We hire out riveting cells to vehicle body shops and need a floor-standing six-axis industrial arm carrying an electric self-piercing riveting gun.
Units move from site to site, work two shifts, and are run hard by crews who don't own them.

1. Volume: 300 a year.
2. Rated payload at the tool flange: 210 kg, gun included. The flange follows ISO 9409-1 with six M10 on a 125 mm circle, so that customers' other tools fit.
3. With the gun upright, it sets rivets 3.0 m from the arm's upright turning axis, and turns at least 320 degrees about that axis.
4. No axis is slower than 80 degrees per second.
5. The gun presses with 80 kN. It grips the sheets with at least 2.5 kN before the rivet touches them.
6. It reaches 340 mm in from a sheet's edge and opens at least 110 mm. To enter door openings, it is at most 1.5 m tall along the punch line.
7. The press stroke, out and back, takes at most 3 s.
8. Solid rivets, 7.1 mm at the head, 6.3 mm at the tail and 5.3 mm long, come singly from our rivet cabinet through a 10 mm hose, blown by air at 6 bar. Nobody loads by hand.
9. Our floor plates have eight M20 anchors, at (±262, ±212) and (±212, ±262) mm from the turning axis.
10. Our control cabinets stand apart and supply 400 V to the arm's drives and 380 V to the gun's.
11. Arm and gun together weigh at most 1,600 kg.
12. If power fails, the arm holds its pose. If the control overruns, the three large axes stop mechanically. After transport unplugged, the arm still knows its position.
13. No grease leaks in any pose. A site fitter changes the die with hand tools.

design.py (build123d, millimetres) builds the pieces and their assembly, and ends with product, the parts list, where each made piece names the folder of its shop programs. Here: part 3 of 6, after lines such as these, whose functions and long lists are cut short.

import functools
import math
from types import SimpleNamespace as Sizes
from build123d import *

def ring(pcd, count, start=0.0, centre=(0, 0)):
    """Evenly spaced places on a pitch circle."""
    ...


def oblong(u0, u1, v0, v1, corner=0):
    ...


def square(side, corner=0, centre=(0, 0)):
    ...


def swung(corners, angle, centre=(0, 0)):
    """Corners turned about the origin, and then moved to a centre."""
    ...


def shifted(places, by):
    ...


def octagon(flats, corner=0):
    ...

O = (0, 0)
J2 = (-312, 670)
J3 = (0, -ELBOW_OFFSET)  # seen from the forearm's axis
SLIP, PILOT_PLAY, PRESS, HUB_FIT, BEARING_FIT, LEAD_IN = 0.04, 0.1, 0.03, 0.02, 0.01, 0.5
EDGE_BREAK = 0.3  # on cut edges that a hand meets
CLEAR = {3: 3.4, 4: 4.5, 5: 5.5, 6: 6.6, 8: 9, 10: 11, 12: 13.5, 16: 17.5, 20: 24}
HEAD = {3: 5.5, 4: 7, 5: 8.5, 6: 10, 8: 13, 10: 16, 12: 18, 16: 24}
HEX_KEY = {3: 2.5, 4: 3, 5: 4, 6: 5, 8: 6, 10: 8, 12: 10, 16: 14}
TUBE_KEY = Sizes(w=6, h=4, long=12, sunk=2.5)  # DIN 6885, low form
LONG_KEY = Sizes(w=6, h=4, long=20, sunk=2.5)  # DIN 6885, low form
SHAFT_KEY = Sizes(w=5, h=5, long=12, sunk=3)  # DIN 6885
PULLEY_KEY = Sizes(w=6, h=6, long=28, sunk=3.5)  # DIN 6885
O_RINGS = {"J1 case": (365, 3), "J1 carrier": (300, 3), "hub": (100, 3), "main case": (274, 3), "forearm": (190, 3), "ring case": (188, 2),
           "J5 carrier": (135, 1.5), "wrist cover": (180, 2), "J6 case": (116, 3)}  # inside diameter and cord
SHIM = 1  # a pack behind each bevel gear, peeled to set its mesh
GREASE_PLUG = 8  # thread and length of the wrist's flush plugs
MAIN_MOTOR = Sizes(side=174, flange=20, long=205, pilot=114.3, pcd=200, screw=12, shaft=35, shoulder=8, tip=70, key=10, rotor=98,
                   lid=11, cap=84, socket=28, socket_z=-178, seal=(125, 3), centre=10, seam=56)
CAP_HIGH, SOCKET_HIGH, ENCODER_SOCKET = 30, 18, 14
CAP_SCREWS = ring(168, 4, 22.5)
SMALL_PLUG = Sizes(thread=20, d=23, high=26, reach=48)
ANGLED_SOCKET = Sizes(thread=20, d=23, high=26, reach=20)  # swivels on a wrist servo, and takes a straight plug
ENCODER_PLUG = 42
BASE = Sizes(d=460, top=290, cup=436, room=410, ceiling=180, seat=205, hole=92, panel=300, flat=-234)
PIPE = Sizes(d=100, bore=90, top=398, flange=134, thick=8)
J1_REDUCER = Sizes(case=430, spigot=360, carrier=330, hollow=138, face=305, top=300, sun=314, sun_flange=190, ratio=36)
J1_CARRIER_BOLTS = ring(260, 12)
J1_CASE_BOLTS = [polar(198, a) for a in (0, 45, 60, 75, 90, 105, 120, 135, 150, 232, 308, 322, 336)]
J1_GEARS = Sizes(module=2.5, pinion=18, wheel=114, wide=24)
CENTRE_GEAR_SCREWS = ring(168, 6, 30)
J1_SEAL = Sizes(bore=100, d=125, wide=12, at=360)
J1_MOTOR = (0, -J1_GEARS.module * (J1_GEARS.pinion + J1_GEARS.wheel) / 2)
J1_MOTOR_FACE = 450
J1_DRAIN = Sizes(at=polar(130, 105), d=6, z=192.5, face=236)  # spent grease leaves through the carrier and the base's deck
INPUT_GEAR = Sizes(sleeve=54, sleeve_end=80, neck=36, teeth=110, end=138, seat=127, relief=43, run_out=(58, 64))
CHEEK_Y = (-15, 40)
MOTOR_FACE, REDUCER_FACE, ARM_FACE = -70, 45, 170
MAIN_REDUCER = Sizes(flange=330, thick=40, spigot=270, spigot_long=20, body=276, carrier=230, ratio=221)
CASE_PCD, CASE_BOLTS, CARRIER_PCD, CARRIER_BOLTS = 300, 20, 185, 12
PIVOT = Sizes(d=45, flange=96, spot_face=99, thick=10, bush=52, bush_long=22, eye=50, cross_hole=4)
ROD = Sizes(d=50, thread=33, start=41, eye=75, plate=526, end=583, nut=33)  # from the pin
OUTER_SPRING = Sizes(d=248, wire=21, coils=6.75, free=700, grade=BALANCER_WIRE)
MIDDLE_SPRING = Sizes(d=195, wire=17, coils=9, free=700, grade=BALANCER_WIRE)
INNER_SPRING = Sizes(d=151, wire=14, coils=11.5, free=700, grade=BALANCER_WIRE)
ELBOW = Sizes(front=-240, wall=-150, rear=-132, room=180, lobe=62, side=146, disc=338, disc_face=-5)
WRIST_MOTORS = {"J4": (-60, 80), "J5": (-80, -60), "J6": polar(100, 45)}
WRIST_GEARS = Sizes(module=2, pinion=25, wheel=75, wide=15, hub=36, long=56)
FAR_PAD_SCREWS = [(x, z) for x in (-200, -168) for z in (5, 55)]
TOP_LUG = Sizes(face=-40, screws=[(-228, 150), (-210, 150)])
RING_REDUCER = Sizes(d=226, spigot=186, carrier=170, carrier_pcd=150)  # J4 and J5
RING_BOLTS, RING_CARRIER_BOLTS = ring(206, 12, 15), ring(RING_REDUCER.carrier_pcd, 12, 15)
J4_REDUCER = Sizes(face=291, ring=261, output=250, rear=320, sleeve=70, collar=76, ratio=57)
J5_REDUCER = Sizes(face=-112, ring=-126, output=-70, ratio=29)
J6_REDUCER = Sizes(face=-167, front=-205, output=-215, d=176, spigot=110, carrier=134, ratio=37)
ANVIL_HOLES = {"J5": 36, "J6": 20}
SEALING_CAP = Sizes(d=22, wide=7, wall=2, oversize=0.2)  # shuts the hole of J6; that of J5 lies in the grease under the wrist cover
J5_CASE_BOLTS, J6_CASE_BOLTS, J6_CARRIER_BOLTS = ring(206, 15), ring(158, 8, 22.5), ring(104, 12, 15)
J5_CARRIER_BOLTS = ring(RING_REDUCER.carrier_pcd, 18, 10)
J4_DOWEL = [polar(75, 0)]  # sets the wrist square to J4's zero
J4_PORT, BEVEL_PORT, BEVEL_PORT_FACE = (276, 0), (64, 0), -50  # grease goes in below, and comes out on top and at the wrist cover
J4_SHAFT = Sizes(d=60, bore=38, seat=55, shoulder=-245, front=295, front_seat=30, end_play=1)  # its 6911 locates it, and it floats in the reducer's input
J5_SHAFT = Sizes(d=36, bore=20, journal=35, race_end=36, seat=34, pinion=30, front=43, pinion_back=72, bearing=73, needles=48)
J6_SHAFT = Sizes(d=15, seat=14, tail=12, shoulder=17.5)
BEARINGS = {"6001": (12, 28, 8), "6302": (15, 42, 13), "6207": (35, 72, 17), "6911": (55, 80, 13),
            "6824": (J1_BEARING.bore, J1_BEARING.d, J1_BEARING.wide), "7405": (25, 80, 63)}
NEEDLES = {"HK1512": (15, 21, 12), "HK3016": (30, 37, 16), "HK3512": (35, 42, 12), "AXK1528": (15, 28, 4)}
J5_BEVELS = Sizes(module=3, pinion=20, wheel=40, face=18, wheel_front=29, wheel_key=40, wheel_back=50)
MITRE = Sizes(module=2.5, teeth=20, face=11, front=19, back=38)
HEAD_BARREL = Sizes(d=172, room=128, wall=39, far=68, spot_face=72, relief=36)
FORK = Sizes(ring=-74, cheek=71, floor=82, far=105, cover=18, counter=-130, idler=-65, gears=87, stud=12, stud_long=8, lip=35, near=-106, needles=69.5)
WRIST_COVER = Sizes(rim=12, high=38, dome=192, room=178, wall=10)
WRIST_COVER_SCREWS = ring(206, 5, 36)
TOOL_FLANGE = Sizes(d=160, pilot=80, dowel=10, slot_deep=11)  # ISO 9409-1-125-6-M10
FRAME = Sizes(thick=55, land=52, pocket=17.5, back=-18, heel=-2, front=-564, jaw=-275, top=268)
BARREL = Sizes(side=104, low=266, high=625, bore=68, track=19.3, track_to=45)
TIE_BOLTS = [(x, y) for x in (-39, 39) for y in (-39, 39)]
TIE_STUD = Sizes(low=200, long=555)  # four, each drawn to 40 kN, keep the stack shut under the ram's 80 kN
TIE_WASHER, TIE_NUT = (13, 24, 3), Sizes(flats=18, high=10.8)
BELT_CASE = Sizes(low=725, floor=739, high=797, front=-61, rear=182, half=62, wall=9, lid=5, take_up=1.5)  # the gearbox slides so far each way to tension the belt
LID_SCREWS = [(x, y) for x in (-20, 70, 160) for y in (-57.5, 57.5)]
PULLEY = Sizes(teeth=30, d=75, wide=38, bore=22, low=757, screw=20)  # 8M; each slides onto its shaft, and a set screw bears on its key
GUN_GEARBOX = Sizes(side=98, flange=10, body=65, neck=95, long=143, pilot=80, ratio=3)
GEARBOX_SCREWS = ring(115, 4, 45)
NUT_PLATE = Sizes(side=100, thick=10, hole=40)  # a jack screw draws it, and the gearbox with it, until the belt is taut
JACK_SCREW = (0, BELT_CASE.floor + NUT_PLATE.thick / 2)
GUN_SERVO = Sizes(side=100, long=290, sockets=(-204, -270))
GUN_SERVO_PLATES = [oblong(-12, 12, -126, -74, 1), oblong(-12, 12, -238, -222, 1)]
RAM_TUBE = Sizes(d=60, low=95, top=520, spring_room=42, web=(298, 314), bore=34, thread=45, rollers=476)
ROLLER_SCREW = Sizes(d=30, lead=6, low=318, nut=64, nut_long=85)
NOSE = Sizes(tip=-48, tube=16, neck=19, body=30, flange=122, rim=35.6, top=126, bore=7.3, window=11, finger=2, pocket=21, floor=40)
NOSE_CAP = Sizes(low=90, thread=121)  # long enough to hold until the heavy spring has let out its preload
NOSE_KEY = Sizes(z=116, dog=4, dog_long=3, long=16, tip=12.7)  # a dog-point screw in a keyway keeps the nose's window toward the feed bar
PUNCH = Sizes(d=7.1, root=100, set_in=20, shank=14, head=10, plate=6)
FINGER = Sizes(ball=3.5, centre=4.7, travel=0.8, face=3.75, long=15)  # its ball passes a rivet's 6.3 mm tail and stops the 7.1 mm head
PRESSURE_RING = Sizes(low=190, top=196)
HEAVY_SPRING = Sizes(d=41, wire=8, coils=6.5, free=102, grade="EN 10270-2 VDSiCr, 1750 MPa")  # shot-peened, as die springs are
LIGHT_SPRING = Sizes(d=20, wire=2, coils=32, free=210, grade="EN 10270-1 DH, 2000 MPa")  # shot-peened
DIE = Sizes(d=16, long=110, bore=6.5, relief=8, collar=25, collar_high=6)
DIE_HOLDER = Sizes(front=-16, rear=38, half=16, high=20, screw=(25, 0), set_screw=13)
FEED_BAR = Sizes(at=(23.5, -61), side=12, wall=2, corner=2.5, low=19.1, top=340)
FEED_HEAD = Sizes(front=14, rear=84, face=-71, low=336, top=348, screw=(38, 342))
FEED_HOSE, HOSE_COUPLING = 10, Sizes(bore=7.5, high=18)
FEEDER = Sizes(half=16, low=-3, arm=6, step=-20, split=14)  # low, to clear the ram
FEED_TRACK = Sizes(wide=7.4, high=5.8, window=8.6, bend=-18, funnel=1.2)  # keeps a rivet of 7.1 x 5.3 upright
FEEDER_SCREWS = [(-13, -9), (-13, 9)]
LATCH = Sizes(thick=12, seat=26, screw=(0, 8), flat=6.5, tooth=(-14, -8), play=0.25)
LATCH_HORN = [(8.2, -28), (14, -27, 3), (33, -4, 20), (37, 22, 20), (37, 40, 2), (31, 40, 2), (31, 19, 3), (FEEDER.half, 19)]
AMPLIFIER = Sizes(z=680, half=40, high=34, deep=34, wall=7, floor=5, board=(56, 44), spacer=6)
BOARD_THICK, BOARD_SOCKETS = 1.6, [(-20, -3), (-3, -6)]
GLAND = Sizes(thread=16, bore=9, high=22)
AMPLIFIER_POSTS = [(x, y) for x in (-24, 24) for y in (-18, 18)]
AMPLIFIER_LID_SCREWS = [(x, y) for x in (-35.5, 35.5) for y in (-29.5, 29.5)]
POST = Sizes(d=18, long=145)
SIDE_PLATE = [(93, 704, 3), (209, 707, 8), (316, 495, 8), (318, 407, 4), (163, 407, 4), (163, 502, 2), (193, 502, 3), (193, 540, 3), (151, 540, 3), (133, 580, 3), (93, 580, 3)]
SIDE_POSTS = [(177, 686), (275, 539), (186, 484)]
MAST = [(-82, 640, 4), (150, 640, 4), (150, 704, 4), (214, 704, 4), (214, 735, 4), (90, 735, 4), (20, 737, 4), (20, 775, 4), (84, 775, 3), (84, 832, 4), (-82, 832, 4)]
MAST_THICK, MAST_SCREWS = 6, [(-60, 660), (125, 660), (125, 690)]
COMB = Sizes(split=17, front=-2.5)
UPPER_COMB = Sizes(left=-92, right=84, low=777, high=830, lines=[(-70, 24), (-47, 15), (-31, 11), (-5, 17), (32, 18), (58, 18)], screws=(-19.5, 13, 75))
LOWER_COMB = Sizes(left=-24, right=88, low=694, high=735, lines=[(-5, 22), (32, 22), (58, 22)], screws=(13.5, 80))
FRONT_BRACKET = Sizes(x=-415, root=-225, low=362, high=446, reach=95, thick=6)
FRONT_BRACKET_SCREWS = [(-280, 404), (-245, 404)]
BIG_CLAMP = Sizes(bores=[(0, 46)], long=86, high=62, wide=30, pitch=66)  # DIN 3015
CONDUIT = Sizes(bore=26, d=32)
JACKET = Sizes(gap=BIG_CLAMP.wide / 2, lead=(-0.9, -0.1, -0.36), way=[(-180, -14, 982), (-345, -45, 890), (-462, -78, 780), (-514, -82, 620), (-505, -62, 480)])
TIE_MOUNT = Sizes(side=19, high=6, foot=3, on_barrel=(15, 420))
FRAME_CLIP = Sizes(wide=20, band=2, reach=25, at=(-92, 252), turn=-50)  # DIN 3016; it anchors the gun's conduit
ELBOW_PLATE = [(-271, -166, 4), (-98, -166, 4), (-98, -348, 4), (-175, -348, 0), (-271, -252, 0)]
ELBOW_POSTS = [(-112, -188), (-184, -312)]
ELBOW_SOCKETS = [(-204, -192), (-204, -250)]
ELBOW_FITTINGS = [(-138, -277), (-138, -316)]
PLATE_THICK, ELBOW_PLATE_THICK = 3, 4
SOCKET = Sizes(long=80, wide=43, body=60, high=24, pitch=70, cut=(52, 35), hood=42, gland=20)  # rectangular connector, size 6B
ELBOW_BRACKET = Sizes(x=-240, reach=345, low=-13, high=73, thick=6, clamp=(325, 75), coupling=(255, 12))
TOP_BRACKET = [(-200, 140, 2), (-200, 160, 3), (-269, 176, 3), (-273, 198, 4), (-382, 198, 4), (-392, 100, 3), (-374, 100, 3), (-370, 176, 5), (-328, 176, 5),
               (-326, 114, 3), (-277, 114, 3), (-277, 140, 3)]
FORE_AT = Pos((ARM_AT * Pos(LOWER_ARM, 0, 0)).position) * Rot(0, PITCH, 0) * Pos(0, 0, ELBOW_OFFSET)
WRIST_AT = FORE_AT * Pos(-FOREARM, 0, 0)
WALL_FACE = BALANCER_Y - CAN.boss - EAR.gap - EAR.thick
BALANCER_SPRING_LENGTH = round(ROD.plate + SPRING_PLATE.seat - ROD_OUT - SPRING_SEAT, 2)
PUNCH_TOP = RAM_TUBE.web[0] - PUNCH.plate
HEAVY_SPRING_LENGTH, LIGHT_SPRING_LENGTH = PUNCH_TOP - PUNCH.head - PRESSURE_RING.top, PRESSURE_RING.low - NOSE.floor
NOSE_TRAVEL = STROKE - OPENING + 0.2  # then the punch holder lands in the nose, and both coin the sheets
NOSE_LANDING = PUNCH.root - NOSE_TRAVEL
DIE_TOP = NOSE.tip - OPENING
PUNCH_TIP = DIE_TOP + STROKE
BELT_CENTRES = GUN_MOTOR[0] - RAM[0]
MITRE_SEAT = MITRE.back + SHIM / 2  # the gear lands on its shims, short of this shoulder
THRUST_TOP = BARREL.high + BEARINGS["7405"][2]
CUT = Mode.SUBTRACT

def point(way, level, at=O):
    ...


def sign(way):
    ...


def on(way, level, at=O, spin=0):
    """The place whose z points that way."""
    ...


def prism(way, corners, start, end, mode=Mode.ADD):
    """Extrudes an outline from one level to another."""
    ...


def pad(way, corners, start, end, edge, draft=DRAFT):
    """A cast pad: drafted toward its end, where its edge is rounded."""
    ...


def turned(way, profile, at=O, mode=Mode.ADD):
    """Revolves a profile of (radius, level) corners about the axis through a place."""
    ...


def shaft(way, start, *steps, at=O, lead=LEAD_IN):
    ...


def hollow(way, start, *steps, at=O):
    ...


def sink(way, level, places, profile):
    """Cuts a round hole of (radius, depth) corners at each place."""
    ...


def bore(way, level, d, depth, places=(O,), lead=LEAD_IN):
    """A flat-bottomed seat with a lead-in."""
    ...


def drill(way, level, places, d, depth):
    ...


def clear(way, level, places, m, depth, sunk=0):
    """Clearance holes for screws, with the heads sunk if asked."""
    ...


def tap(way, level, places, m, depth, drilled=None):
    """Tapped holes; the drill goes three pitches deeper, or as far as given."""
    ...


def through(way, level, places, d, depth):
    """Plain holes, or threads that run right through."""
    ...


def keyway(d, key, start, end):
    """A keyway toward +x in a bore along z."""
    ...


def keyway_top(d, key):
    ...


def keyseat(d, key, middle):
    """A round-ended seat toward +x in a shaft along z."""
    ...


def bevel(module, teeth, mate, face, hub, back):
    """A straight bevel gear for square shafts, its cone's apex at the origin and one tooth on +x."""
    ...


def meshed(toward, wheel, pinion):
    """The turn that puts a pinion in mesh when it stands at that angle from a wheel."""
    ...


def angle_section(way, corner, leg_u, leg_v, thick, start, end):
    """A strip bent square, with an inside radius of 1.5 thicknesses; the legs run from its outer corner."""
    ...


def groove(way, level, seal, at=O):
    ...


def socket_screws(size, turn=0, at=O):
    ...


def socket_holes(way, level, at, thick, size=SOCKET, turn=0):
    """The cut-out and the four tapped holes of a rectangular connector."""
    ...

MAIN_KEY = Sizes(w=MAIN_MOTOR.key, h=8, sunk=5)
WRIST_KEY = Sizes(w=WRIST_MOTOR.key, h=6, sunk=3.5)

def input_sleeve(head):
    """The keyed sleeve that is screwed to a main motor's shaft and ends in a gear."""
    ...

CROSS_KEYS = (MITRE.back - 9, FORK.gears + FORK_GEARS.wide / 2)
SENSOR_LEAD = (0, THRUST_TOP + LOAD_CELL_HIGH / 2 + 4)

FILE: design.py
AMPLIFIER_SCREWS = [(-16, 0), (16, 0)]


def belt_case_outline(inset=0):
    c = BELT_CASE
    return oblong(c.front + inset, c.rear - inset, inset - c.half, c.half - inset, 11)


def take_up_slot(at, wide):
    (x, y), r = at, wide / 2
    return oblong(x - r - BELT_CASE.take_up, x + r + BELT_CASE.take_up, y - r, y + r, r)


def make_belt_case():
    c, motor = BELT_CASE, (BELT_CENTRES, 0)
    with BuildPart() as case:
        prism("z", belt_case_outline(), c.low, c.high)
        prism("z", belt_case_outline(c.wall), c.floor, c.high, CUT)
        hollow("z", c.low, (44, c.floor))
        prism("z", take_up_slot(motor, GUN_GEARBOX.pilot + PILOT_PLAY), c.low, c.floor, CUT)
        clear("z", c.low, TIE_BOLTS, 12, c.floor - c.low)
        for at in shifted(GEARBOX_SCREWS, motor):
            prism("z", take_up_slot(at, CLEAR[8]), c.low, c.floor, CUT)
        tap("-z", c.high, LID_SCREWS, 4, 10)
        clear("-x", c.rear, [JACK_SCREW], 6, c.wall, sunk=5)
    return case.part


def make_nut_plate():
    p = NUT_PLATE
    with BuildPart() as plate:
        prism("z", square(p.side, 10), 0, p.thick)
        through("z", 0, [O], p.hole, p.thick)
        through("z", 0, GEARBOX_SCREWS, 8, p.thick)
        tap("-x", p.side / 2, [(0, p.thick / 2)], 6, 13)
    return plate.part


def make_belt_lid():
    with BuildPart() as lid:
        prism("z", belt_case_outline(), 0, BELT_CASE.lid)
        clear("z", 0, LID_SCREWS, 4, BELT_CASE.lid)
    return lid.part


def make_ram_tube():
    r = RAM_TUBE
    with BuildPart() as ram:
        shaft("z", r.low, (r.d - 1.5 * SLIP, r.top), lead=1)
        hollow("z", r.low, (r.thread, NOSE_CAP.thread - 1), (r.thread + 1, NOSE_CAP.thread + 3), (r.spring_room, r.web[0]))
        through("-y", r.d / 2, [(0, NOSE_KEY.z)], 6, r.d / 2)
        hollow("z", r.top, (r.thread, r.top - 24), (r.thread + 1, r.top - 28), (r.bore, r.web[1]))
        for way in ("y", "-y"):
            sink(way, -sign(way) * r.d / 2, [(0, r.rollers)], [(7, 0), (7, 1.5), (4, 1.5), (4, 15), (0, 15)])
    return ram.part


def make_nose_cap():
    c, r = NOSE_CAP, RAM_TUBE
    with BuildPart() as cap:
        shaft("z", c.low, (r.d - 2, r.low), (r.thread - 2.4, r.low + 3), (r.thread, c.thread), (r.spring_room - PILOT_PLAY, NOSE.flange), lead=0.8)
        bore("-z", NOSE.flange, NOSE.body, NOSE.flange - c.low)
        drill("z", c.low, ring(48, 2, 90), 4.2, 3)  # for a pin spanner
        through("-y", r.d / 2, [(0, NOSE_KEY.z)], CLEAR[6], r.d / 2)  # marked off from its ram, so that the nose's key locks it too
    return cap.part


NOSE_WINDOW = oblong(-FEED_TRACK.wide / 2, FEED_TRACK.wide / 2, NOSE.window - FEED_TRACK.window / 2, NOSE.window + FEED_TRACK.window / 2, 1.6)
NOSE_KEYWAY = oblong(-2.05, 2.05, NOSE_KEY.z - NOSE_TRAVEL - 3, NOSE_KEY.z + 3, 2.05)
NOSE_NOTCH = oblong(-12, 12, LATCH.tooth[0] - LATCH.play, LATCH.tooth[1] + LATCH.play, 3)


def make_nose():
    n = NOSE
    with BuildPart() as nose:
        shaft("z", n.tip, (n.tube - SLIP, n.neck), (n.body - 1.5 * SLIP, n.flange), (n.rim, n.top))
        hollow("z", n.tip, (n.bore, NOSE_LANDING), (PUNCH.shank + 0.5, n.floor), (n.pocket, n.top))
        prism("x", NOSE_KEYWAY, NOSE_KEY.tip - 0.2, n.body, CUT)
        prism("y", NOSE_NOTCH, LATCH.flat, n.tube, CUT)  # for the latch's tooth
        prism("x", NOSE_WINDOW, -n.tube / 2, 0, CUT)  # the rivet's way in
        through("-x", n.tube / 2, [(0, n.finger)], CLEAR[6], n.tube / 2)  # for the finger that holds it
    return nose.part


def make_pressure_ring():  # between the two springs
    with BuildPart() as piece:
        shaft("z", PRESSURE_RING.low, (RAM_TUBE.spring_room - 0.3, PRESSURE_RING.top))
        hollow("z", PRESSURE_RING.low, (PUNCH.shank + PILOT_PLAY, PRESSURE_RING.top))
    return piece.part


def make_ring_sleeve():  # holds the heavy spring's preload until the nose lifts the ring
    return tube(NOSE.rim + 0.4, RAM_TUBE.spring_room - 0.2, PRESSURE_RING.low - NOSE.flange)


def make_punch_collar():  # the heavy spring keeps it against the ram
    with BuildPart() as collar:
        shaft("z", -PUNCH.head, (RAM_TUBE.spring_room - 0.2, 0))
        bore("z", -PUNCH.head, PUNCH.shank - SLIP, PUNCH.head)
    return collar.part


def make_pressure_plate():  # spreads the punch holder's 80 kN over the ram's web
    with BuildPart() as plate:
        shaft("z", 0, (RAM_TUBE.spring_room - 0.2, PUNCH.plate))
    return plate.part


def make_punch_holder():
    with BuildPart() as holder:
        shaft("z", PUNCH.root, (PUNCH.shank, PUNCH_TOP))
        bore("z", PUNCH.root, PUNCH.d - PRESS, PUNCH.set_in, lead=0)
    return holder.part


def make_punch():
    with BuildPart() as punch:
        turned("z", [(0, PUNCH_TIP), (PUNCH.d / 2, PUNCH_TIP), (PUNCH.d / 2, PUNCH.root + PUNCH.set_in - 0.5), (PUNCH.d / 2 - 0.5, PUNCH.root + PUNCH.set_in), (0, PUNCH.root + PUNCH.set_in)])
    return punch.part

def make_die():
    r = (DIE.d - SLIP) / 2
    with BuildPart() as die:
        turned("z", [(0, -DIE.long), (r - 0.5, -DIE.long), (r, 0.5 - DIE.long), (r, -1.6), (r - 2, -0.6), (4.8, -0.6), (4.2, 0), (0, 0)])  # its ring coins the sheet
        shaft("z", FRAME.jaw - DIE_TOP, (DIE.collar, FRAME.jaw - DIE_TOP + DIE.collar_high))  # bears on the jaw
        hollow("z", -DIE.long, (DIE.relief, -25), (DIE.bore, 0))
    return die.part


def make_die_holder():
    h = DIE_HOLDER
    with BuildPart() as holder:
        prism("z", oblong(h.front, h.rear, -h.half, h.half, 5), 0, h.high)
        through("-z", h.high, [O], DIE.d, h.high)
        clear("-z", h.high, [h.screw], 8, h.high, sunk=9)
        bore("z", 0, DIE.collar + 1, DIE.collar_high + 0.2, lead=0)
        through("-y", h.half, [(0, h.set_screw)], 6, h.half - 4)
    return holder.part


# The nose and its feeder stand a quarter turn round from the ram. The track runs from under the feed bar to a bend, and on into the window.
FEED_CHUTE = (FEED_BAR.at[1], -FEED_BAR.at[0])
TRACK_LEG = math.dist(FEED_CHUTE, (FEED_TRACK.bend, 0))


def on_track_leg(corners):
    return swung(corners, math.degrees(math.atan2(FEED_CHUTE[1], FEED_CHUTE[0] - FEED_TRACK.bend)), (FEED_TRACK.bend, 0))


def track_channels():
    r = FEED_TRACK.wide / 2
    return [oblong(FEED_TRACK.bend - r, 0, -r, r, r), on_track_leg(oblong(-r, TRACK_LEG + r, -r, r, r))]


def feeder_outline():
    half = FEEDER.half
    return [(half, -half, 2), (half, half, 2), (-half, half, 6), *on_track_leg([(TRACK_LEG + 8, -8, 7), (TRACK_LEG + 8, 8, 7)]), (-30, -half, 8)]


def make_rivet_feeder():
    """Roofs the track; its funnel docks under the feed bar."""
    f, thick = FEEDER, NOSE.neck - FEEDER.split
    with BuildPart() as feeder:
        prism("z", feeder_outline(), f.split, NOSE.neck)
        through("z", f.split, [O], NOSE.tube, thick)
        through("z", f.split, FEEDER_SCREWS, 3, thick)
        bore("-z", NOSE.neck, FEED_TRACK.wide, thick, [FEED_CHUTE], lead=FEED_TRACK.funnel)
    return feeder.part


def make_feed_track():
    f = FEEDER
    with BuildPart() as track:
        prism("z", feeder_outline(), f.low, f.split)
        prism("z", oblong(-80, f.step, -40, 40), f.low, f.arm, CUT)
        through("z", f.low, [O], NOSE.tube, f.split - f.low)
        for channel in track_channels():
            prism("z", channel, f.split - FEED_TRACK.high, f.split, CUT)
        clear("z", f.low, FEEDER_SCREWS, 3, f.split - f.low, sunk=6)
        through("-x", f.half, [(0, NOSE.finger)], 6, f.half - 4)
        through("-y", f.half, [LATCH.screw], 5, f.half - 4)
    return track.part


def make_feeder_latch():
    """Its tooth lies in the nose's notch, and keeps the track from sliding and turning."""
    inner, tip, (low, high) = LATCH_HORN[0][0], LATCH.flat + 0.05, LATCH.tooth
    with BuildPart() as latch:
        prism("x", [*LATCH_HORN, (FEEDER.half, FEEDER.low), (inner, FEEDER.low), (inner, high), (tip, high), (tip, low), (inner, low)], -LATCH.thick / 2, LATCH.thick / 2)
        clear("-y", 40, [LATCH.screw], 5, 40, sunk=40 - LATCH.seat)
    return latch.part


def amplifier_outline(inset=0):
    a = AMPLIFIER
    return oblong(inset - a.half, a.half - inset, inset - a.high, a.high - inset, 5.5)


def make_amplifier_box():
    a = AMPLIFIER
    with BuildPart() as box:
        prism("z", amplifier_outline(), 0, a.deep)
        prism("z", amplifier_outline(a.wall), a.floor, a.deep, CUT)
        clear("z", 0, AMPLIFIER_SCREWS, 4, a.floor)
        through("z", 0, AMPLIFIER_POSTS, 3, a.floor)
        through("z", 0, [(0, a.z - SENSOR_LEAD[1])], 7, a.floor)
        through("-x", a.half, [(0, GLAND.high)], GLAND.thread, a.wall)
        tap("-z", a.deep, AMPLIFIER_LID_SCREWS, 4, 9)
    return box.part


def make_amplifier_lid():
    with BuildPart() as lid:
        prism("z", amplifier_outline(), 0, PLATE_THICK)
        clear("z", 0, AMPLIFIER_LID_SCREWS, 4, PLATE_THICK)
    return lid.part


def board_outline():
    u, v = AMPLIFIER.board[0] / 2, AMPLIFIER.board[1] / 2
    return [(-u, -v), (-7, -v), (-4, 4 - v), (4, 4 - v), (7, -v), (u, -v), (u, v), (-u, v)]  # notched for the sensor's lead


def make_amplifier_board():
    with BuildPart() as board:
        prism("z", board_outline(), 0, BOARD_THICK)
        through("z", 0, AMPLIFIER_POSTS, 3.2, BOARD_THICK)
    return board.part


def tube(inside, outside, long):
    with BuildPart() as piece:
        turned("z", oblong(inside / 2, outside / 2, 0, long))
    return piece.part


def coil(spring, long):
    return tube(spring.d - 2 * spring.wire, spring.d, long)


def make_outer_spring():
    return coil(OUTER_SPRING, BALANCER_SPRING_LENGTH)


def make_middle_spring():
    return coil(MIDDLE_SPRING, BALANCER_SPRING_LENGTH)


def make_inner_spring():
    return coil(INNER_SPRING, BALANCER_SPRING_LENGTH)


def make_heavy_spring():
    return coil(HEAVY_SPRING, HEAVY_SPRING_LENGTH)


def make_light_spring():
    return coil(LIGHT_SPRING, LIGHT_SPRING_LENGTH)


# ======== Cable hardware
def make_post():
    with BuildPart() as post:
        shaft("z", -12, (8, -2.5), (6.2, 0), (POST.d, POST.long), lead=0.8)
        tap("-z", POST.long, [O], 8, 20)
        through("x", -POST.d / 2, [(0, POST.long / 2)], 5.2, POST.d)  # for a tommy bar
    return post.part


def make_side_plate():
    with BuildPart() as plate:
        prism("y", SIDE_PLATE, 0, -PLATE_THICK)
        clear("-y", 0, SIDE_POSTS, 8, PLATE_THICK)
    return plate.part


def comb_screws(comb):
    return [(x, (comb.low + comb.high) / 2) for x in comb.screws]


def make_cable_mast():
    with BuildPart() as mast:
        prism("y", MAST, 0, -MAST_THICK)
        clear("-y", 0, MAST_SCREWS, 8, MAST_THICK)
        through("-y", 0, comb_screws(UPPER_COMB) + comb_screws(LOWER_COMB), 6, MAST_THICK)
    return mast.part


def comb_half(comb, face):
    """Half of a clamp that keeps the lines side by side."""
    with BuildPart() as half:
        prism("z", oblong(comb.left, comb.right, COMB.split, face), comb.low, comb.high)
        for x, d in comb.lines:
            hollow("z", comb.low, (d, comb.high), at=(x, COMB.split))
        clear("y", COMB.front, comb_screws(comb), 6, WALL_FACE - COMB.front)
    return half.part


def make_upper_comb():
    return comb_half(UPPER_COMB, WALL_FACE - MAST_THICK)


def make_upper_comb_cap():
    return comb_half(UPPER_COMB, COMB.front)


def make_lower_comb():
    return comb_half(LOWER_COMB, WALL_FACE - MAST_THICK)


def make_lower_comb_cap():
    return comb_half(LOWER_COMB, COMB.front)


FRONT_CLAMP = (CHEEK_Y[1] + FRONT_BRACKET.reach - 20, (FRONT_BRACKET.low + FRONT_BRACKET.high) / 2)


def make_front_bracket():
    b = FRONT_BRACKET
    with BuildPart() as bracket:
        angle_section("z", (b.x, CHEEK_Y[1]), b.root - b.x, b.reach, b.thick, b.low, b.high)
        clear("y", CHEEK_Y[1], FRONT_BRACKET_SCREWS, 8, b.thick)
        through("x", b.x, ring(BIG_CLAMP.pitch, 2, 90, FRONT_CLAMP), 6, b.thick)
    return bracket.part


def elbow_bracket_as_cut():
    b, face = ELBOW_BRACKET, ELBOW.side + 2
    with BuildPart() as bracket:
        angle_section("z", (b.x, face), 70 - b.x, b.reach - face, b.thick, b.low, b.high)
        prism("y", [(70, b.low), (76, b.low - 12, 4), (102, b.low, 6), (108, b.high - 22, 6), (80, b.high, 4), (70, b.high)], face, face + b.thick)
        prism("x", [(b.reach - 80, b.high), (b.reach, b.high), (b.reach, b.clamp[1] + 45, 6), (b.reach - 42, b.clamp[1] + 45, 6)], b.x, b.x + b.thick)
        clear("y", face, FAR_PAD_SCREWS, 8, b.thick)
        through("x", b.x, ring(BIG_CLAMP.pitch, 2, 90, ELBOW_BRACKET.clamp), 6, b.thick)
        through("x", b.x, [b.coupling], 20.5, b.thick)
    return bracket.part


def make_elbow_bracket():
    with BuildPart() as bracket:
        add(elbow_bracket_as_cut())
        sides = faces().filter_by(GeomType.PLANE).sort_by(SortBy.AREA)[-4:] + faces().filter_by(GeomType.CYLINDER).sort_by(SortBy.AREA)[-2:]
        rims = [edge for side in sides for edge in side.outer_wire().edges()]
        chamfer([edge for edge in rims if rims.count(edge) == 1], EDGE_BREAK)  # brushed, so that hands and cables meet no raw edge
    return bracket.part


def make_top_bracket():
    with BuildPart() as bracket:
        prism("y", TOP_BRACKET, 0, -MAST_THICK)
        clear("-y", 0, TOP_LUG.screws, 6, MAST_THICK)
    return bracket.part


PLATE_FLAP = Sizes(long=100, high=70, socket=43, out=12)
FLAP_AT = Pos(*point("y", -ELBOW_PLATE_THICK, [(a + b) / 2 for a, b in zip(*ELBOW_PLATE[3:])])) * Rot(0, 135, 0)  # x points out over the slanted edge


def make_elbow_plate():
    bend, half, thick = PLATE_FLAP.out, PLATE_FLAP.long / 2, ELBOW_PLATE_THICK
    with BuildPart() as flap:
        angle_section("z", (bend, 0), -bend, PLATE_FLAP.high, thick, -half, half)
        through("-x", bend, [(PLATE_FLAP.socket, 0)], 20.5, thick)
    with BuildPart() as plate:
        prism("y", ELBOW_PLATE, 0, -thick)
        add(FLAP_AT * flap.part)
        clear("-y", 0, ELBOW_POSTS, 8, thick)
        through("-y", 0, ELBOW_FITTINGS, 20.5, thick)
        for at in ELBOW_SOCKETS:
            socket_holes("-y", 0, at, thick)
    return plate.part


# ======== Bought units
def make_stator(m):
    flats = m.side - 2
    with BuildPart() as stator:
        prism("z", square(m.side, 10), -m.flange, 0)
        prism("z", octagon(flats, 5), -m.long, -m.flange)
        shaft("z", -1, (m.pilot - SLIP, 5))
        shaft("x", flats / 2 - 2, (m.socket + 10, flats / 2 + 4), (m.socket, flats / 2 + SOCKET_HIGH), at=(0, m.socket_z))
        if m is MAIN_MOTOR:  # capped socket for releasing the brake
            shaft("x", flats / 2 - 2, (26, flats / 2 + 10), (18, flats / 2 + 26), (22, flats / 2 + 58), at=(0, -38))
        for turn in range(0, 360, 45):  # the seam of the end shield
            prism("z", swung(oblong(flats / 2 - 1, m.side, -flats / 4, flats / 4), turn), -m.seam - 1, -m.seam, CUT)
        hollow("z", 5, (m.shaft + 5.1, -25), (m.rotor + 2, -0.7 * m.long), (m.rotor + 30, 8 - m.long), (12, -m.long))
        clear("-z", 0, ring(m.pcd, 4, 45), m.screw, m.flange)
        if m is MAIN_MOTOR:
            through("z", -m.long, CAP_SCREWS, 5, 12)
    return stator.part


def make_rotor(m):
    key = MAIN_KEY if m is MAIN_MOTOR else WRIST_KEY
    with BuildPart() as rotor:
        shaft("z", -m.long - 20, (10, 9 - m.long), (m.shaft + 5, 1 - 0.7 * m.long), (m.rotor, -26), (m.shaft + 5, m.shoulder), (m.shaft - 0.02, m.tip))
        prism("x", oblong(-key.w / 2 + 0.01, key.w / 2 - 0.01, m.shoulder + 4, m.tip - 14, key.w / 2 - 0.1), 0, keyway_top(m.shaft, key) - 0.3)
        through("-z", m.tip, [O], m.centre, 28)
    return rotor.part


def make_brake(m):
    with BuildPart() as brake:
        turned("z", oblong(m.shaft / 2 + 3, m.rotor / 2 + 15, 8 - m.long, -0.7 * m.long - 3))
    return brake.part


def make_encoder():
    return tube(10.4, 60, 26)


def encoder_socket(m):
    """The mouth of the socket on a servo's cap."""
    return on("x", m.cap / 2 + 12, (0, -m.long - m.lid - CAP_HIGH / 2))


def power_socket(m, spin):
    return on("x", m.side / 2 - 1 + SOCKET_HIGH, (0, m.socket_z), spin)


def make_encoder_cap(m):
    top = -m.long - m.lid
    with BuildPart() as cap:
        pad("z", octagon(m.side - 2, 6), -m.long, top, 2)
        pad("z", octagon(m.cap, 5), top + 1, top - CAP_HIGH, 2, draft=4)
        for at in ring(m.cap + 6, 4, 45):
            shaft("z", top + 1, (13, top - 14), (7, top - 18), at=at)
        shaft("x", m.cap / 2 - 6, (ENCODER_SOCKET, m.cap / 2 + 12), at=(0, top - CAP_HIGH / 2))
        hollow("z", -m.long, (64, top - CAP_HIGH + 4))
        if m is MAIN_MOTOR:  # a bridge guards the plug
            prism("x", [(-31, top + 1), (-31, top - 32, 4), (31, top - 32, 4), (31, top + 1), (28, top + 1), (28, top - 29), (-28, top - 29), (-28, top + 1)], 50, 72)
            clear("z", top, CAP_SCREWS, 5, m.lid, sunk=4)
    return cap.part


def make_j1_reducer_case():
    r = J1_REDUCER
    with BuildPart() as case:
        shaft("z", BASE.seat + 9, (r.case, r.face), (r.spigot - PILOT_PLAY, r.face + 5), lead=1)
        hollow("z", BASE.seat, (r.carrier + 0.1, r.face + 5))
        through("-z", r.face, J1_CASE_BOLTS, 16, 30)
        groove("-z", r.face, O_RINGS["J1 case"])
    return case.part


def make_j1_reducer_carrier():
    r = J1_REDUCER
    with BuildPart() as carrier:
        shaft("z", BASE.seat, (r.carrier - PILOT_PLAY, r.top), lead=1)
        hollow("z", BASE.seat, (r.hollow + 0.1, r.top))
        clear("-z", r.top, J1_CARRIER_BOLTS, 16, r.top - BASE.seat, sunk=18)
        groove("z", BASE.seat, O_RINGS["J1 carrier"])
        through("z", BASE.seat, [J1_DRAIN.at], J1_DRAIN.d, r.top - BASE.seat)
    return carrier.part


def make_j1_reducer_sun():
    r = J1_REDUCER
    with BuildPart() as sun:
        shaft("z", BASE.seat + 35, (r.hollow, r.top + 1), (r.sun_flange, r.sun), (r.hollow - PILOT_PLAY, r.sun + 4))
        hollow("z", BASE.seat, (PIPE.d + 4, r.sun + 4))
        through("-z", r.sun, CENTRE_GEAR_SCREWS, 8, 13)
    return sun.part


def make_main_reducer_case():
    r = MAIN_REDUCER
    with BuildPart() as case:
        shaft("z", -r.spigot_long, (r.spigot - PILOT_PLAY, 0), (r.flange, r.thick), (r.body, ARM_FACE - REDUCER_FACE - 10), lead=1)
        hollow("z", -r.spigot_long, (r.carrier + 0.1, ARM_FACE))
        clear("z", 0, ring(CASE_PCD, CASE_BOLTS, 9), 12, r.thick)
        groove("z", 0, O_RINGS["main case"])
    return case.part


def make_main_reducer_carrier():
    long = ARM_FACE - REDUCER_FACE
    with BuildPart() as carrier:
        shaft("z", -15, (MAIN_REDUCER.carrier - PILOT_PLAY, long), lead=1)
        bore("z", -15, INPUT_GEAR.neck + 4.2, 45)
        through("-z", long, ring(CARRIER_PCD, CARRIER_BOLTS), 16, 32)
    return carrier.part


def make_main_reducer_input():
    with BuildPart() as gear:
        input_sleeve(INPUT_GEAR.neck + 4)
    return gear.part


def make_j4_reducer_case():
    r = J4_REDUCER
    with BuildPart() as case:
        shaft("x", r.ring, (RING_REDUCER.d, r.face), (RING_REDUCER.spigot - PILOT_PLAY, r.rear), lead=1)
        hollow("x", r.ring, (RING_REDUCER.carrier + 0.1, r.rear))
        clear("x", r.ring, RING_BOLTS, 8, r.face - r.ring)
        groove("-x", r.face, O_RINGS["ring case"])
        through("z", -RING_REDUCER.d / 2, [J4_PORT], GREASE_PLUG, RING_REDUCER.d)
    return case.part


def make_j4_reducer_carrier():
    r = J4_REDUCER
    with BuildPart() as carrier:
        shaft("x", r.output, (RING_REDUCER.carrier - PILOT_PLAY, r.rear))
        hollow("x", r.output, (44, r.face - 12), (r.collar + 0.1, r.face - 3.9), (r.sleeve + 0.1, r.rear))
        through("x", r.output, RING_CARRIER_BOLTS, 10, 20)
        through("x", r.output, J4_DOWEL, TOOL_FLANGE.dowel, 10)
        groove("x", r.output, O_RINGS["hub"])
    return carrier.part


def make_j4_reducer_input():
    """z runs forward from its rear face."""
    with BuildPart() as sleeve:
        shaft("z", 0, (J4_REDUCER.sleeve, 38), (J4_REDUCER.collar, 45.9))
        bore("z", 0, J4_SHAFT.seat, J4_SHAFT.front_seat + J4_SHAFT.end_play)
        hollow("z", 0, (40, 46))
        keyway(J4_SHAFT.seat, LONG_KEY, 0, J4_SHAFT.front_seat)
    return sleeve.part


def make_j5_reducer_case():
    r = J5_REDUCER
    with BuildPart() as case:
        shaft("y", r.ring - 6, (WRIST_COVER.room - PILOT_PLAY, r.ring), (RING_REDUCER.d, r.face), (RING_REDUCER.spigot - PILOT_PLAY, FORK.ring - 1))
        hollow("y", r.ring - 1, (RING_REDUCER.carrier + 0.1, FORK.ring))
        through("y", r.ring - 6, J5_CARRIER_BOLTS, HEAD[8] + 2, 5)
        bore("y", r.ring - 6, ANVIL_HOLES["J5"], 5)
        clear("y", r.ring, J5_CASE_BOLTS, 8, r.face - r.ring, sunk=8.5)
        clear("y", r.ring, WRIST_COVER_SCREWS, 6, r.face - r.ring)
        groove("-y", r.face, O_RINGS["ring case"])
        groove("y", r.ring, O_RINGS["wrist cover"])
    return case.part


def make_j5_reducer_carrier():
    r = J5_REDUCER
    with BuildPart() as carrier:
        shaft("y", r.ring, (RING_REDUCER.carrier, r.output), (HEAD_BARREL.room + 4 - PILOT_PLAY, r.output + 4))
        hollow("y", r.ring, (46.1, r.ring + 8.1), (40.1, r.output + 4))
        clear("y", r.ring, J5_CARRIER_BOLTS, 8, r.output - r.ring, sunk=10)
        groove("-y", r.output, O_RINGS["J5 carrier"])
    return carrier.part


def keyed_stub(d, key, middle):
    """The key that comes with a bought shaft."""
    prism("x", oblong(0.01 - key.w / 2, key.w / 2 - 0.01, middle - 6, middle + 6, key.w / 2 - 0.1), 0, keyway_top(d, key) - 0.3)


def make_j5_reducer_input():
    with BuildPart() as pin:
        shaft("z", J5_BEVELS.wheel_front, (J5_SHAFT.pinion + HUB_FIT, J5_BEVELS.wheel_back + SHIM), (40, -J5_REDUCER.ring - 8), (46, 0.9 - J5_REDUCER.ring))
        keyseat(J5_SHAFT.pinion, TUBE_KEY, J5_BEVELS.wheel_key)
    return pin.part


def make_j6_reducer_case():
    r = J6_REDUCER
    with BuildPart() as case:
        shaft("x", r.front, (r.d, r.face), (r.spigot - PILOT_PLAY, r.face + 5), lead=1)
        hollow("x", r.front, (r.carrier + 0.1, r.face - 4), (64, r.face + 5))
        clear("x", r.front, J6_CASE_BOLTS, 8, r.face - r.front, sunk=9)
        groove("-x", r.face, O_RINGS["J6 case"])
    return case.part


def make_j6_reducer_carrier():
    r = J6_REDUCER
    with BuildPart() as carrier:
        shaft("x", r.output, (r.carrier - SLIP, r.face - 5))
        hollow("x", r.output, (ANVIL_HOLES["J6"], r.front), (24.1, r.face))
        bore("x", r.output, SEALING_CAP.d, SEALING_CAP.wide)
        through("x", r.output, J6_CARRIER_BOLTS, 10, 20)
    return carrier.part


def make_j6_reducer_input():
    with BuildPart() as pin:
        shaft("z", MITRE.front, (J6_SHAFT.seat + PRESS, MITRE_SEAT), (J6_SHAFT.d, MITRE.back + SHIM), (24, FORK.counter - J6_REDUCER.front - 1))
        keyseat(J6_SHAFT.seat, SHAFT_KEY, CROSS_KEYS[0])
    return pin.part


def keyed_bevel(module, teeth, mate, face, hub, back, seat, key, recess=None):
    with BuildPart() as gear:
        bevel(module, teeth, mate, face, hub, back)
        if recess:
            hollow("z", 0, recess)
        bore("-z", back, seat, back, lead=0.3)
        keyway(seat, key, 0, back)
    return gear.part


def make_bevel_pinion():
    b = J5_BEVELS
    return keyed_bevel(b.module, b.pinion, b.wheel, b.face, 44, J5_SHAFT.pinion_back, J5_SHAFT.pinion, TUBE_KEY)


def make_bevel_wheel():
    b = J5_BEVELS
    return keyed_bevel(b.module, b.wheel, b.pinion, b.face, 60, b.wheel_back, J5_SHAFT.pinion, TUBE_KEY, (80, b.wheel_front))


def make_mitre_gear():
    return keyed_bevel(MITRE.module, MITRE.teeth, MITRE.teeth, MITRE.face, 30, MITRE.back, J6_SHAFT.seat, SHAFT_KEY)


def make_bearing_ring(size, outer):
    inside, outside, wide = BEARINGS[size]
    race = (inside + 0.32 * (outside - inside)) / 2 + 0.03 * outer
    balls = [(race, 0.3 * wide), (race + 0.1 * (outside - inside), wide / 2, 0.1 * wide), (race, 0.7 * wide)] if outside > 40 else []
    with BuildPart() as piece:
        seat = (outside if outer else inside) / 2
        turned("z", [(seat, wide, 0.5), (seat, 0, 0.5), (race, 0), *balls, (race, wide)])
    return piece.part


def make_needle_bearing(size):
    inside, outside, wide = NEEDLES[size]
    return tube(inside + 0.03, outside + 2 * BEARING_FIT, wide)


def make_pivot_bush(long):
    with BuildPart() as bush:
        add(tube(PIVOT.d + 0.02, PIVOT.bush + PRESS, long))
        hollow("z", long / 2 - 2.5, (PIVOT.d + 2, long / 2 + 2.5))  # grease groove
    return bush.part


def make_lip_seal():
    s = J1_SEAL
    with BuildPart() as seal:
        turned("z", [(s.d / 2, 0), (s.d / 2, s.wide), (s.bore / 2 + 2, s.wide), (s.bore / 2 - 0.3, 3), (s.bore / 2 + 3, 2), (s.bore / 2 + 5, s.wide - 3), (s.d / 2 - 3, s.wide - 3), (s.d / 2 - 3, 0)])
    return seal.part


def make_sealing_cap():  # a steel shell in a rubber skin, with the oversize of DIN 3760 for an H8 bore
    c = SEALING_CAP
    with BuildPart() as cap:
        shaft("z", 0, (c.d + c.oversize, c.wide))
        hollow("z", c.wall, (c.d - 2 * c.wall, c.wide))
    return cap.part


def make_o_ring(inside, cord):
    with BuildPart() as seal:
        Torus((inside + cord) / 2, cord / 2)
    return seal.part


def make_key(key):
    with BuildPart() as piece:
        prism("x", oblong(-key.w / 2, key.w / 2, -key.long / 2, key.long / 2, key.w / 2), -key.sunk, key.h - key.sunk)
    return piece.part


def hexagon(flats):
    return ring(flats / math.cos(math.pi / 6), 6)


@functools.cache
def make_screw(m, long):  # ISO 4762
    with BuildPart() as screw:
        shaft("z", -long, (m, 0), (HEAD[m], m), lead=min(0.1 * m, 0.6))
        prism("z", hexagon(HEX_KEY[m]), 0.45 * m, m, CUT)
    return screw.part


def make_button_screw():  # ISO 7380 M5 x 10
    with BuildPart() as screw:
        shaft("z", -10, (5, 1))
        turned("z", [(0, 0), (4.75, 0), (4.75, 0.4), (3, 2.75, 2), (0, 2.75)])
        prism("z", hexagon(3), 0.7, 2.75, CUT)
    return screw.part


def make_set_screw(long=8):  # ISO 4026 M6
    with BuildPart() as screw:
        shaft("z", -long, (6, 0))
        prism("z", hexagon(3), -3, 0, CUT)
    return screw.part


def make_dog_screw():  # ISO 4028 M6 x 16
    k = NOSE_KEY
    with BuildPart() as screw:
        shaft("z", 0, (k.dog, k.dog_long), (6, k.long), lead=0.3)
        prism("z", hexagon(3), k.long - 3, k.long, CUT)
    return screw.part


def make_tie_stud():  # DIN 976
    with BuildPart() as stud:
        shaft("z", 0, (12, TIE_STUD.long), lead=1)
    return stud.part


def make_tie_nut():  # ISO 4032 M12
    with BuildPart() as nut:
        prism("z", hexagon(TIE_NUT.flats), 0, TIE_NUT.high)
        hollow("z", 0, (12, TIE_NUT.high))
    return nut.part


def make_hose_coupling():
    c, neck = HOSE_COUPLING, FEED_BAR.top - FEED_HEAD.top
    with BuildPart() as coupling:
        shaft("z", neck, (12, 0), (15, c.high))
        prism("z", hexagon(16), 0, 5)
        hollow("z", neck, (c.bore, 4), (FEED_HOSE, c.high))
    return coupling.part


def make_grease_plug():
    with BuildPart() as plug:
        shaft("z", -GREASE_PLUG, (GREASE_PLUG, 0))
        prism("z", hexagon(4), -4, 0, CUT)
    return plug.part


def make_rivet_finger():
    f, lip, end = FINGER, 0.7, FINGER.face + FINGER.long
    with BuildPart() as plunger:
        shaft("z", f.face, (6, end))
        hollow("z", f.face, (2 * math.sqrt((f.ball / 2) ** 2 - lip ** 2), f.centre - lip), (f.ball + SLIP, f.centre + f.ball / 2 + f.travel))
        prism("z", hexagon(3), end - 3, end, CUT)
    return plunger.part


def make_finger_ball():
    with BuildPart() as ball:
        Sphere(FINGER.ball / 2)
    return ball.part


def make_grommet():
    with BuildPart() as grommet:
        shaft("z", -1.5, (8.6, 0), (7, AMPLIFIER.floor), (7.8, AMPLIFIER.floor + 1), lead=0)
        hollow("z", -1.5, (4.8, AMPLIFIER.floor + 1))
    return grommet.part


def make_dowel(d, long):  # m6, driven into a reamed hole
    with BuildPart() as pin:
        shaft("z", 0, (d + BEARING_FIT, long), lead=min(1, d / 10))
    return pin.part


def make_rod_nut():
    with BuildPart() as nut:
        prism("z", hexagon(50), 0, 26)
        shaft("z", 26, (48, ROD.nut), lead=0)
        hollow("z", 0, (ROD.thread, ROD.nut))
    return nut.part


def make_grease_nipple():  # DIN 71412
    with BuildPart() as nipple:
        turned("z", [(0, -5), (4, -5), (4, 5), (2, 7), (3.3, 9.5, 1), (2, 12), (0, 12)])
        prism("z", hexagon(11), 0, 4)
    return nipple.part


def make_eye_bolt():  # DIN 580 M12
    with BuildPart() as eye:
        shaft("z", -20, (12, 0), (30, 10))
        with Locations(Pos(0, 0, 32) * Rot(90, 0, 0)):
            Torus(21, 6)
    return eye.part


def make_gun_stator():
    m = GUN_SERVO
    half, notch = m.side / 2, m.side / 2 - 18
    with BuildPart() as stator:
        prism("z", square(m.side + 4, 6), -12, 0)
        prism("z", [c for turn in (0, 90, 180, 270) for c in swung([(half, notch, 2), (notch, notch, 2), (notch, half, 2)], turn)], -m.long + 50, -12)
        prism("z", octagon(m.side - 2, 4), -m.long, -m.long + 50)
        shaft("z", -1, (GUN_GEARBOX.pilot - SLIP, 3))
        for turn in (0, 180):  # cooling ribs
            for v in (-20, 0, 20):
                prism("z", swung(oblong(half - 3, half, v - 3, v + 3), turn), -m.long + 50, -12, CUT)
        for plate in GUN_SERVO_PLATES:
            prism("y", plate, -half, -half - 0.6)
        for z in m.sockets:
            shaft("y", -half + 4, (28, -half - 4), (SMALL_PLUG.thread, -half - SOCKET_HIGH), at=(0, z))
        hollow("z", 3, (24.1, -20), (58, -m.long + 60))
        clear("-z", 0, GEARBOX_SCREWS, 8, 12)
    return stator.part


def make_gun_rotor():
    with BuildPart() as rotor:
        shaft("z", 61 - GUN_SERVO.long, (56, -21), (24, 5), (19 - 0.02, 45))
        keyed_stub(19, PULLEY_KEY, 25)
    return rotor.part


def screw_flutes(start, end):
    """The corners are hollowed for the heads of the gearbox's screws."""
    for turn in (0, 90, 180, 270):
        prism("z", swung(oblong(33, 60, 33, 60, 8), turn), start, end, CUT)


def make_gearbox_case():
    g = GUN_GEARBOX
    with BuildPart() as case:
        prism("z", square(g.side, 9), -g.body, 0)
        shaft("z", -1, (g.pilot - SLIP, 8))
        hollow("z", 8, (30.1, -30), (72, -g.body))
        screw_flutes(-g.body, -g.flange)
        clear("-z", 0, GEARBOX_SCREWS, 8, g.flange)
    return case.part


def make_gearbox_adapter():
    g = GUN_GEARBOX
    with BuildPart() as adapter:
        prism("z", square(g.side, 9), -g.body - 14, -g.body)
        screw_flutes(-g.body - 14, -g.body)
        shaft("z", -g.neck, (g.side - 6, -g.body - 14), lead=0)
        prism("z", square(g.side + 10, 6), -g.long, -g.neck)
        hollow("z", -g.long, (g.pilot, 4 - g.long), (44, -g.neck), (20.1, -g.body))
        through("z", -g.long, GEARBOX_SCREWS, 8, g.long - g.neck)
    return adapter.part


def make_gearbox_output():
    seat = PULLEY.low - BELT_CASE.low
    with BuildPart() as carrier:
        shaft("z", 1 - GUN_GEARBOX.body, (70, -31), (30, seat), (PULLEY.bore - HUB_FIT, seat + PULLEY.wide))
        hollow("z", -GUN_GEARBOX.body, (20.4, -38))
        keyseat(PULLEY.bore, PULLEY_KEY, seat + PULLEY.wide / 2)
    return carrier.part


def make_gearbox_input():
    g = GUN_GEARBOX
    with BuildPart() as sun:
        shaft("z", 8 - g.long, (40, -g.neck - 0.1), (20, -40))
        hollow("z", -g.long, (19, 45 - g.long))
        keyway(19, PULLEY_KEY, -g.long, 40 - g.long)
    return sun.part


def make_pulley():
    p = PULLEY
    with BuildPart() as pulley:
        shaft("z", 0, (p.d, p.wide), lead=0)
        through("z", 0, ring(p.d - 1.6, p.teeth), 5.2, p.wide)
        shaft("z", 0, (p.d + 8, 0.8), lead=0)  # one flange each, on opposite sides, keeps the belt on
        bore("z", 0, p.bore, p.wide)
        bore("-z", p.wide, p.bore, 1)
        keyway(p.bore, PULLEY_KEY, 0, p.wide)
        through("-x", p.d / 2, [(0, p.wide / 2)], 6, (p.d - p.bore) / 2)
    return pulley.part


def make_belt():
    with BuildPart() as belt:
        for r, mode in ((PULLEY.d / 2 + 2.6, Mode.ADD), (PULLEY.d / 2, CUT)):
            prism("z", oblong(-r, BELT_CENTRES + r, -r, r, r), 1, PULLEY.wide - 1, mode)
    return belt.part

def make_roller_screw():
    s = ROLLER_SCREW
    with BuildPart() as screw:
        shaft("z", s.low, (s.d, BARREL.high - 14), (42, BARREL.high), (BEARINGS["7405"][0], THRUST_TOP + 14), (24.5, PULLEY.low), (PULLEY.bore - HUB_FIT, PULLEY.low + PULLEY.wide))
        keyseat(PULLEY.bore, PULLEY_KEY, PULLEY.low + PULLEY.wide / 2)
    return screw.part


def make_roller_nut():
    s = ROLLER_SCREW
    with BuildPart() as nut:
        shaft("z", -22, (RAM_TUBE.thread, 0), (s.nut, s.nut_long))
        hollow("z", -22, (s.d + 0.1, s.nut_long))
    return nut.part


def make_guide_roller():
    with BuildPart() as roller:
        shaft("z", -10, (8, 0), (13, 4.5), (19, 15.5))
        prism("z", hexagon(4), 12, 15.5, CUT)
    return roller.part


def make_spacer():
    with BuildPart() as spacer:
        prism("z", hexagon(5.5), 0, AMPLIFIER.spacer)
        shaft("z", -4, (3, 0), lead=0)
        through("-z", AMPLIFIER.spacer, [O], 3, 5.2)
    return spacer.part


def make_gland():
    with BuildPart() as gland:
        shaft("z", -7, (GLAND.thread, 0), (19, 22))
        prism("z", hexagon(20), 0, 5)
        hollow("z", -7, (GLAND.bore, 22))
    return gland.part


def make_elbow_plug(p):
    with BuildPart() as plug:
        turned("z", [(0, -12), (p.d / 2 + 3, -12, 1), (p.d / 2 + 3, 10, 1), (p.d / 2, 10), (p.d / 2, p.high + p.d / 2, p.d / 3), (0, p.high + p.d / 2)])
        outlet = [(p.thread, p.reach)] if p is ANGLED_SOCKET else [(p.d - 6, p.reach - 20), (p.d - 1, p.reach)]
        shaft("x", 0, *outlet, at=(0, p.high))
        hollow("z", -12, (p.thread, 0))
    return plug.part


def make_straight_plug(thread, long=ENCODER_PLUG):
    with BuildPart() as plug:
        shaft("z", -8, (thread + 6, 10), (thread + 2, long - 12), (thread - 2, long))
        hollow("z", -8, (thread, 0))
    return plug.part


def make_panel_socket(s):
    with BuildPart() as socket:
        prism("z", oblong(-s.long / 2, s.long / 2, -s.wide / 2, s.wide / 2, 4), 0, 4)
        prism("z", oblong(-s.body / 2, s.body / 2, -s.wide / 2, s.wide / 2, 5), 4, s.high)
        prism("z", oblong(8 - s.body / 2, s.body / 2 - 8, -14, 14, 2), -8, s.high + 10)
        clear("z", 0, socket_screws(s), 4, 4)
    return socket.part


def make_hood():
    s = SOCKET
    with BuildPart() as hood:
        pad("z", oblong(-s.body / 2, s.body / 2, -s.wide / 2, s.wide / 2, 8), 0, s.hood, 5, draft=3)
        prism("z", hexagon(24), s.hood, s.hood + 8)
        shaft("z", s.hood, (21, s.hood + s.gland), lead=2)
        prism("z", oblong(-22, 22, -14, 14, 2), 0, 10, CUT)
        u, v = s.body / 2 + 0.5, s.wide / 2 + 2  # the locking lever, and the pins that it hooks over
        prism("z", [(-u - 2, 6), (-u - 2, -v - 2, 4), (u + 2, -v - 2, 4), (u + 2, 6), (u, 6), (u, -v, 2), (-u, -v, 2), (-u, 6)], -10, 17)
        shaft("x", -u - 4, (6, u + 4), at=(0, 13.5))
    return hood.part


def make_battery_box():
    with BuildPart() as box:
        prism("z", oblong(-SOCKET.long / 2, SOCKET.long / 2, -40, 40, 4), 0, 4)
        pad("z", oblong(-31, 31, -39, 39, 8), 4, 130, 4, draft=0.5)
        prism("z", oblong(-22, 22, -14, 14, 2), -8, 0)
        clear("z", 0, socket_screws(SOCKET), 4, 4)
    return box.part


def make_bulkhead(round_socket=False):
    """A hose fitting, or a round socket, with an M20 neck for a panel."""
    with BuildPart() as fitting:
        shaft("z", -26, (14 if round_socket else 10, -14), (20, 22))
        prism("z", hexagon(26), 0, 9)
        if not round_socket:
            hollow("z", -26, (5.5, 12), (14, 22))
    return fitting.part


def make_rivet_coupling():  # the hose from the cell's rivet cabinet plugs in here
    with BuildPart() as coupling:
        shaft("z", -20, (20, 22))
        prism("z", hexagon(26), 0, 9)
        hollow("z", -20, (FEED_HOSE, -6), (HOSE_COUPLING.bore, 8), (FEED_HOSE, 22))
    return coupling.part


def make_panel_nut():
    with BuildPart() as nut:
        prism("z", hexagon(26), 0, 6)
        hollow("z", 0, (20, 6))
    return nut.part


def make_clamp(c):
    """It stands on z = 0, and the bundle runs along y."""
    with BuildPart() as clamp:
        prism("y", [(-c.long / 2, 0), (c.long / 2, 0), (c.long / 2, c.high, 2), (-c.long / 2, c.high, 2)], -c.wide / 2, c.wide / 2)
        for x, d in c.bores:
            hollow("y", -c.wide / 2, (d, c.wide / 2), at=(x, c.high / 2))
        clear("-z", c.high, ring(c.pitch, 2), 6, c.high)
    return clamp.part


def jacket_path():
    """The way of the sleeved bundle over the J2 cheek."""
    end = (FRONT_BRACKET.x - BIG_CLAMP.high / 2, FRONT_CLAMP[0] - JACKET.gap, FRONT_CLAMP[1])
    return Edge.make_spline([Vector(p) for p in (*JACKET.way, end)], [Vector(JACKET.lead), Vector(0, 1, 0)])


def make_tie_mount():
    with BuildPart() as mount:
        prism("z", square(TIE_MOUNT.side, 2), 0, TIE_MOUNT.foot)
        prism("x", [(-9, TIE_MOUNT.foot), (-8, TIE_MOUNT.high, 1), (8, TIE_MOUNT.high, 1), (9, TIE_MOUNT.foot)], -7, 7)
        prism("y", oblong(-2.6, 2.6, TIE_MOUNT.foot, TIE_MOUNT.foot + 1.5), -10, 10, CUT)
        clear("-z", TIE_MOUNT.high, [O], 5, TIE_MOUNT.high, sunk=TIE_MOUNT.high - TIE_MOUNT.foot)
    return mount.part


def make_frame_clip():
    """Its screw stands at the origin, and the conduit runs along x."""
    c, r = FRAME_CLIP, CONDUIT.d / 2 + FRAME_CLIP.band
    with BuildPart() as clip:
        shaft("x", -c.wide / 2, (2 * r, c.wide / 2), at=(-c.reach, r))
        prism("z", oblong(-c.wide / 2, c.wide / 2, -c.reach, 9, 3), 0, c.band + 1)
        hollow("x", -c.wide / 2, (CONDUIT.d, c.wide / 2), at=(-c.reach, r))
        clear("z", 0, [O], 8, c.band + 1)
    return clip.part


# ======== Places of the copies
def gear_turn(at):
    return meshed(math.degrees(math.atan2(-at[1], at[0])), WRIST_GEARS.wheel, WRIST_GEARS.pinion)


MAIN_MOTOR_AT = [on("-z", J1_MOTOR_FACE, J1_MOTOR), on("y", MOTOR_FACE, J2, 90), FORE_AT * on("y", MOTOR_FACE, J3, 90)]
MAIN_ROTOR_AT = [MAIN_MOTOR_AT[0] * Rot(0, 0, meshed(90, J1_GEARS.wheel, J1_GEARS.pinion)), *MAIN_MOTOR_AT[1:]]
WRIST_MOTOR_AT = [FORE_AT * on("-x", ELBOW.rear, at, spin) for at, spin in zip(WRIST_MOTORS.values(), (180, 180, 90))]
WRIST_ROTOR_AT = [FORE_AT * on("-x", ELBOW.rear, at, gear_turn(at)) for at in WRIST_MOTORS.values()]
REDUCER_AT = [on("y", REDUCER_FACE, J2), FORE_AT * on("y", REDUCER_FACE, J3)]
SHAFT_AT = FORE_AT * on("-x", 0)
CROSS_AT = [WRIST_AT * on("y", 0, at, 180 / MITRE.teeth) for at in (O, (FORK.counter, 0))]
IDLER_AT = WRIST_AT * on("y", 0, (FORK.idler, 0))
J5_INPUT_AT = WRIST_AT * on("-y", 0, O, 180 / J5_BEVELS.wheel)
J6_INPUT_AT = WRIST_AT * on("-x", FORK.counter)
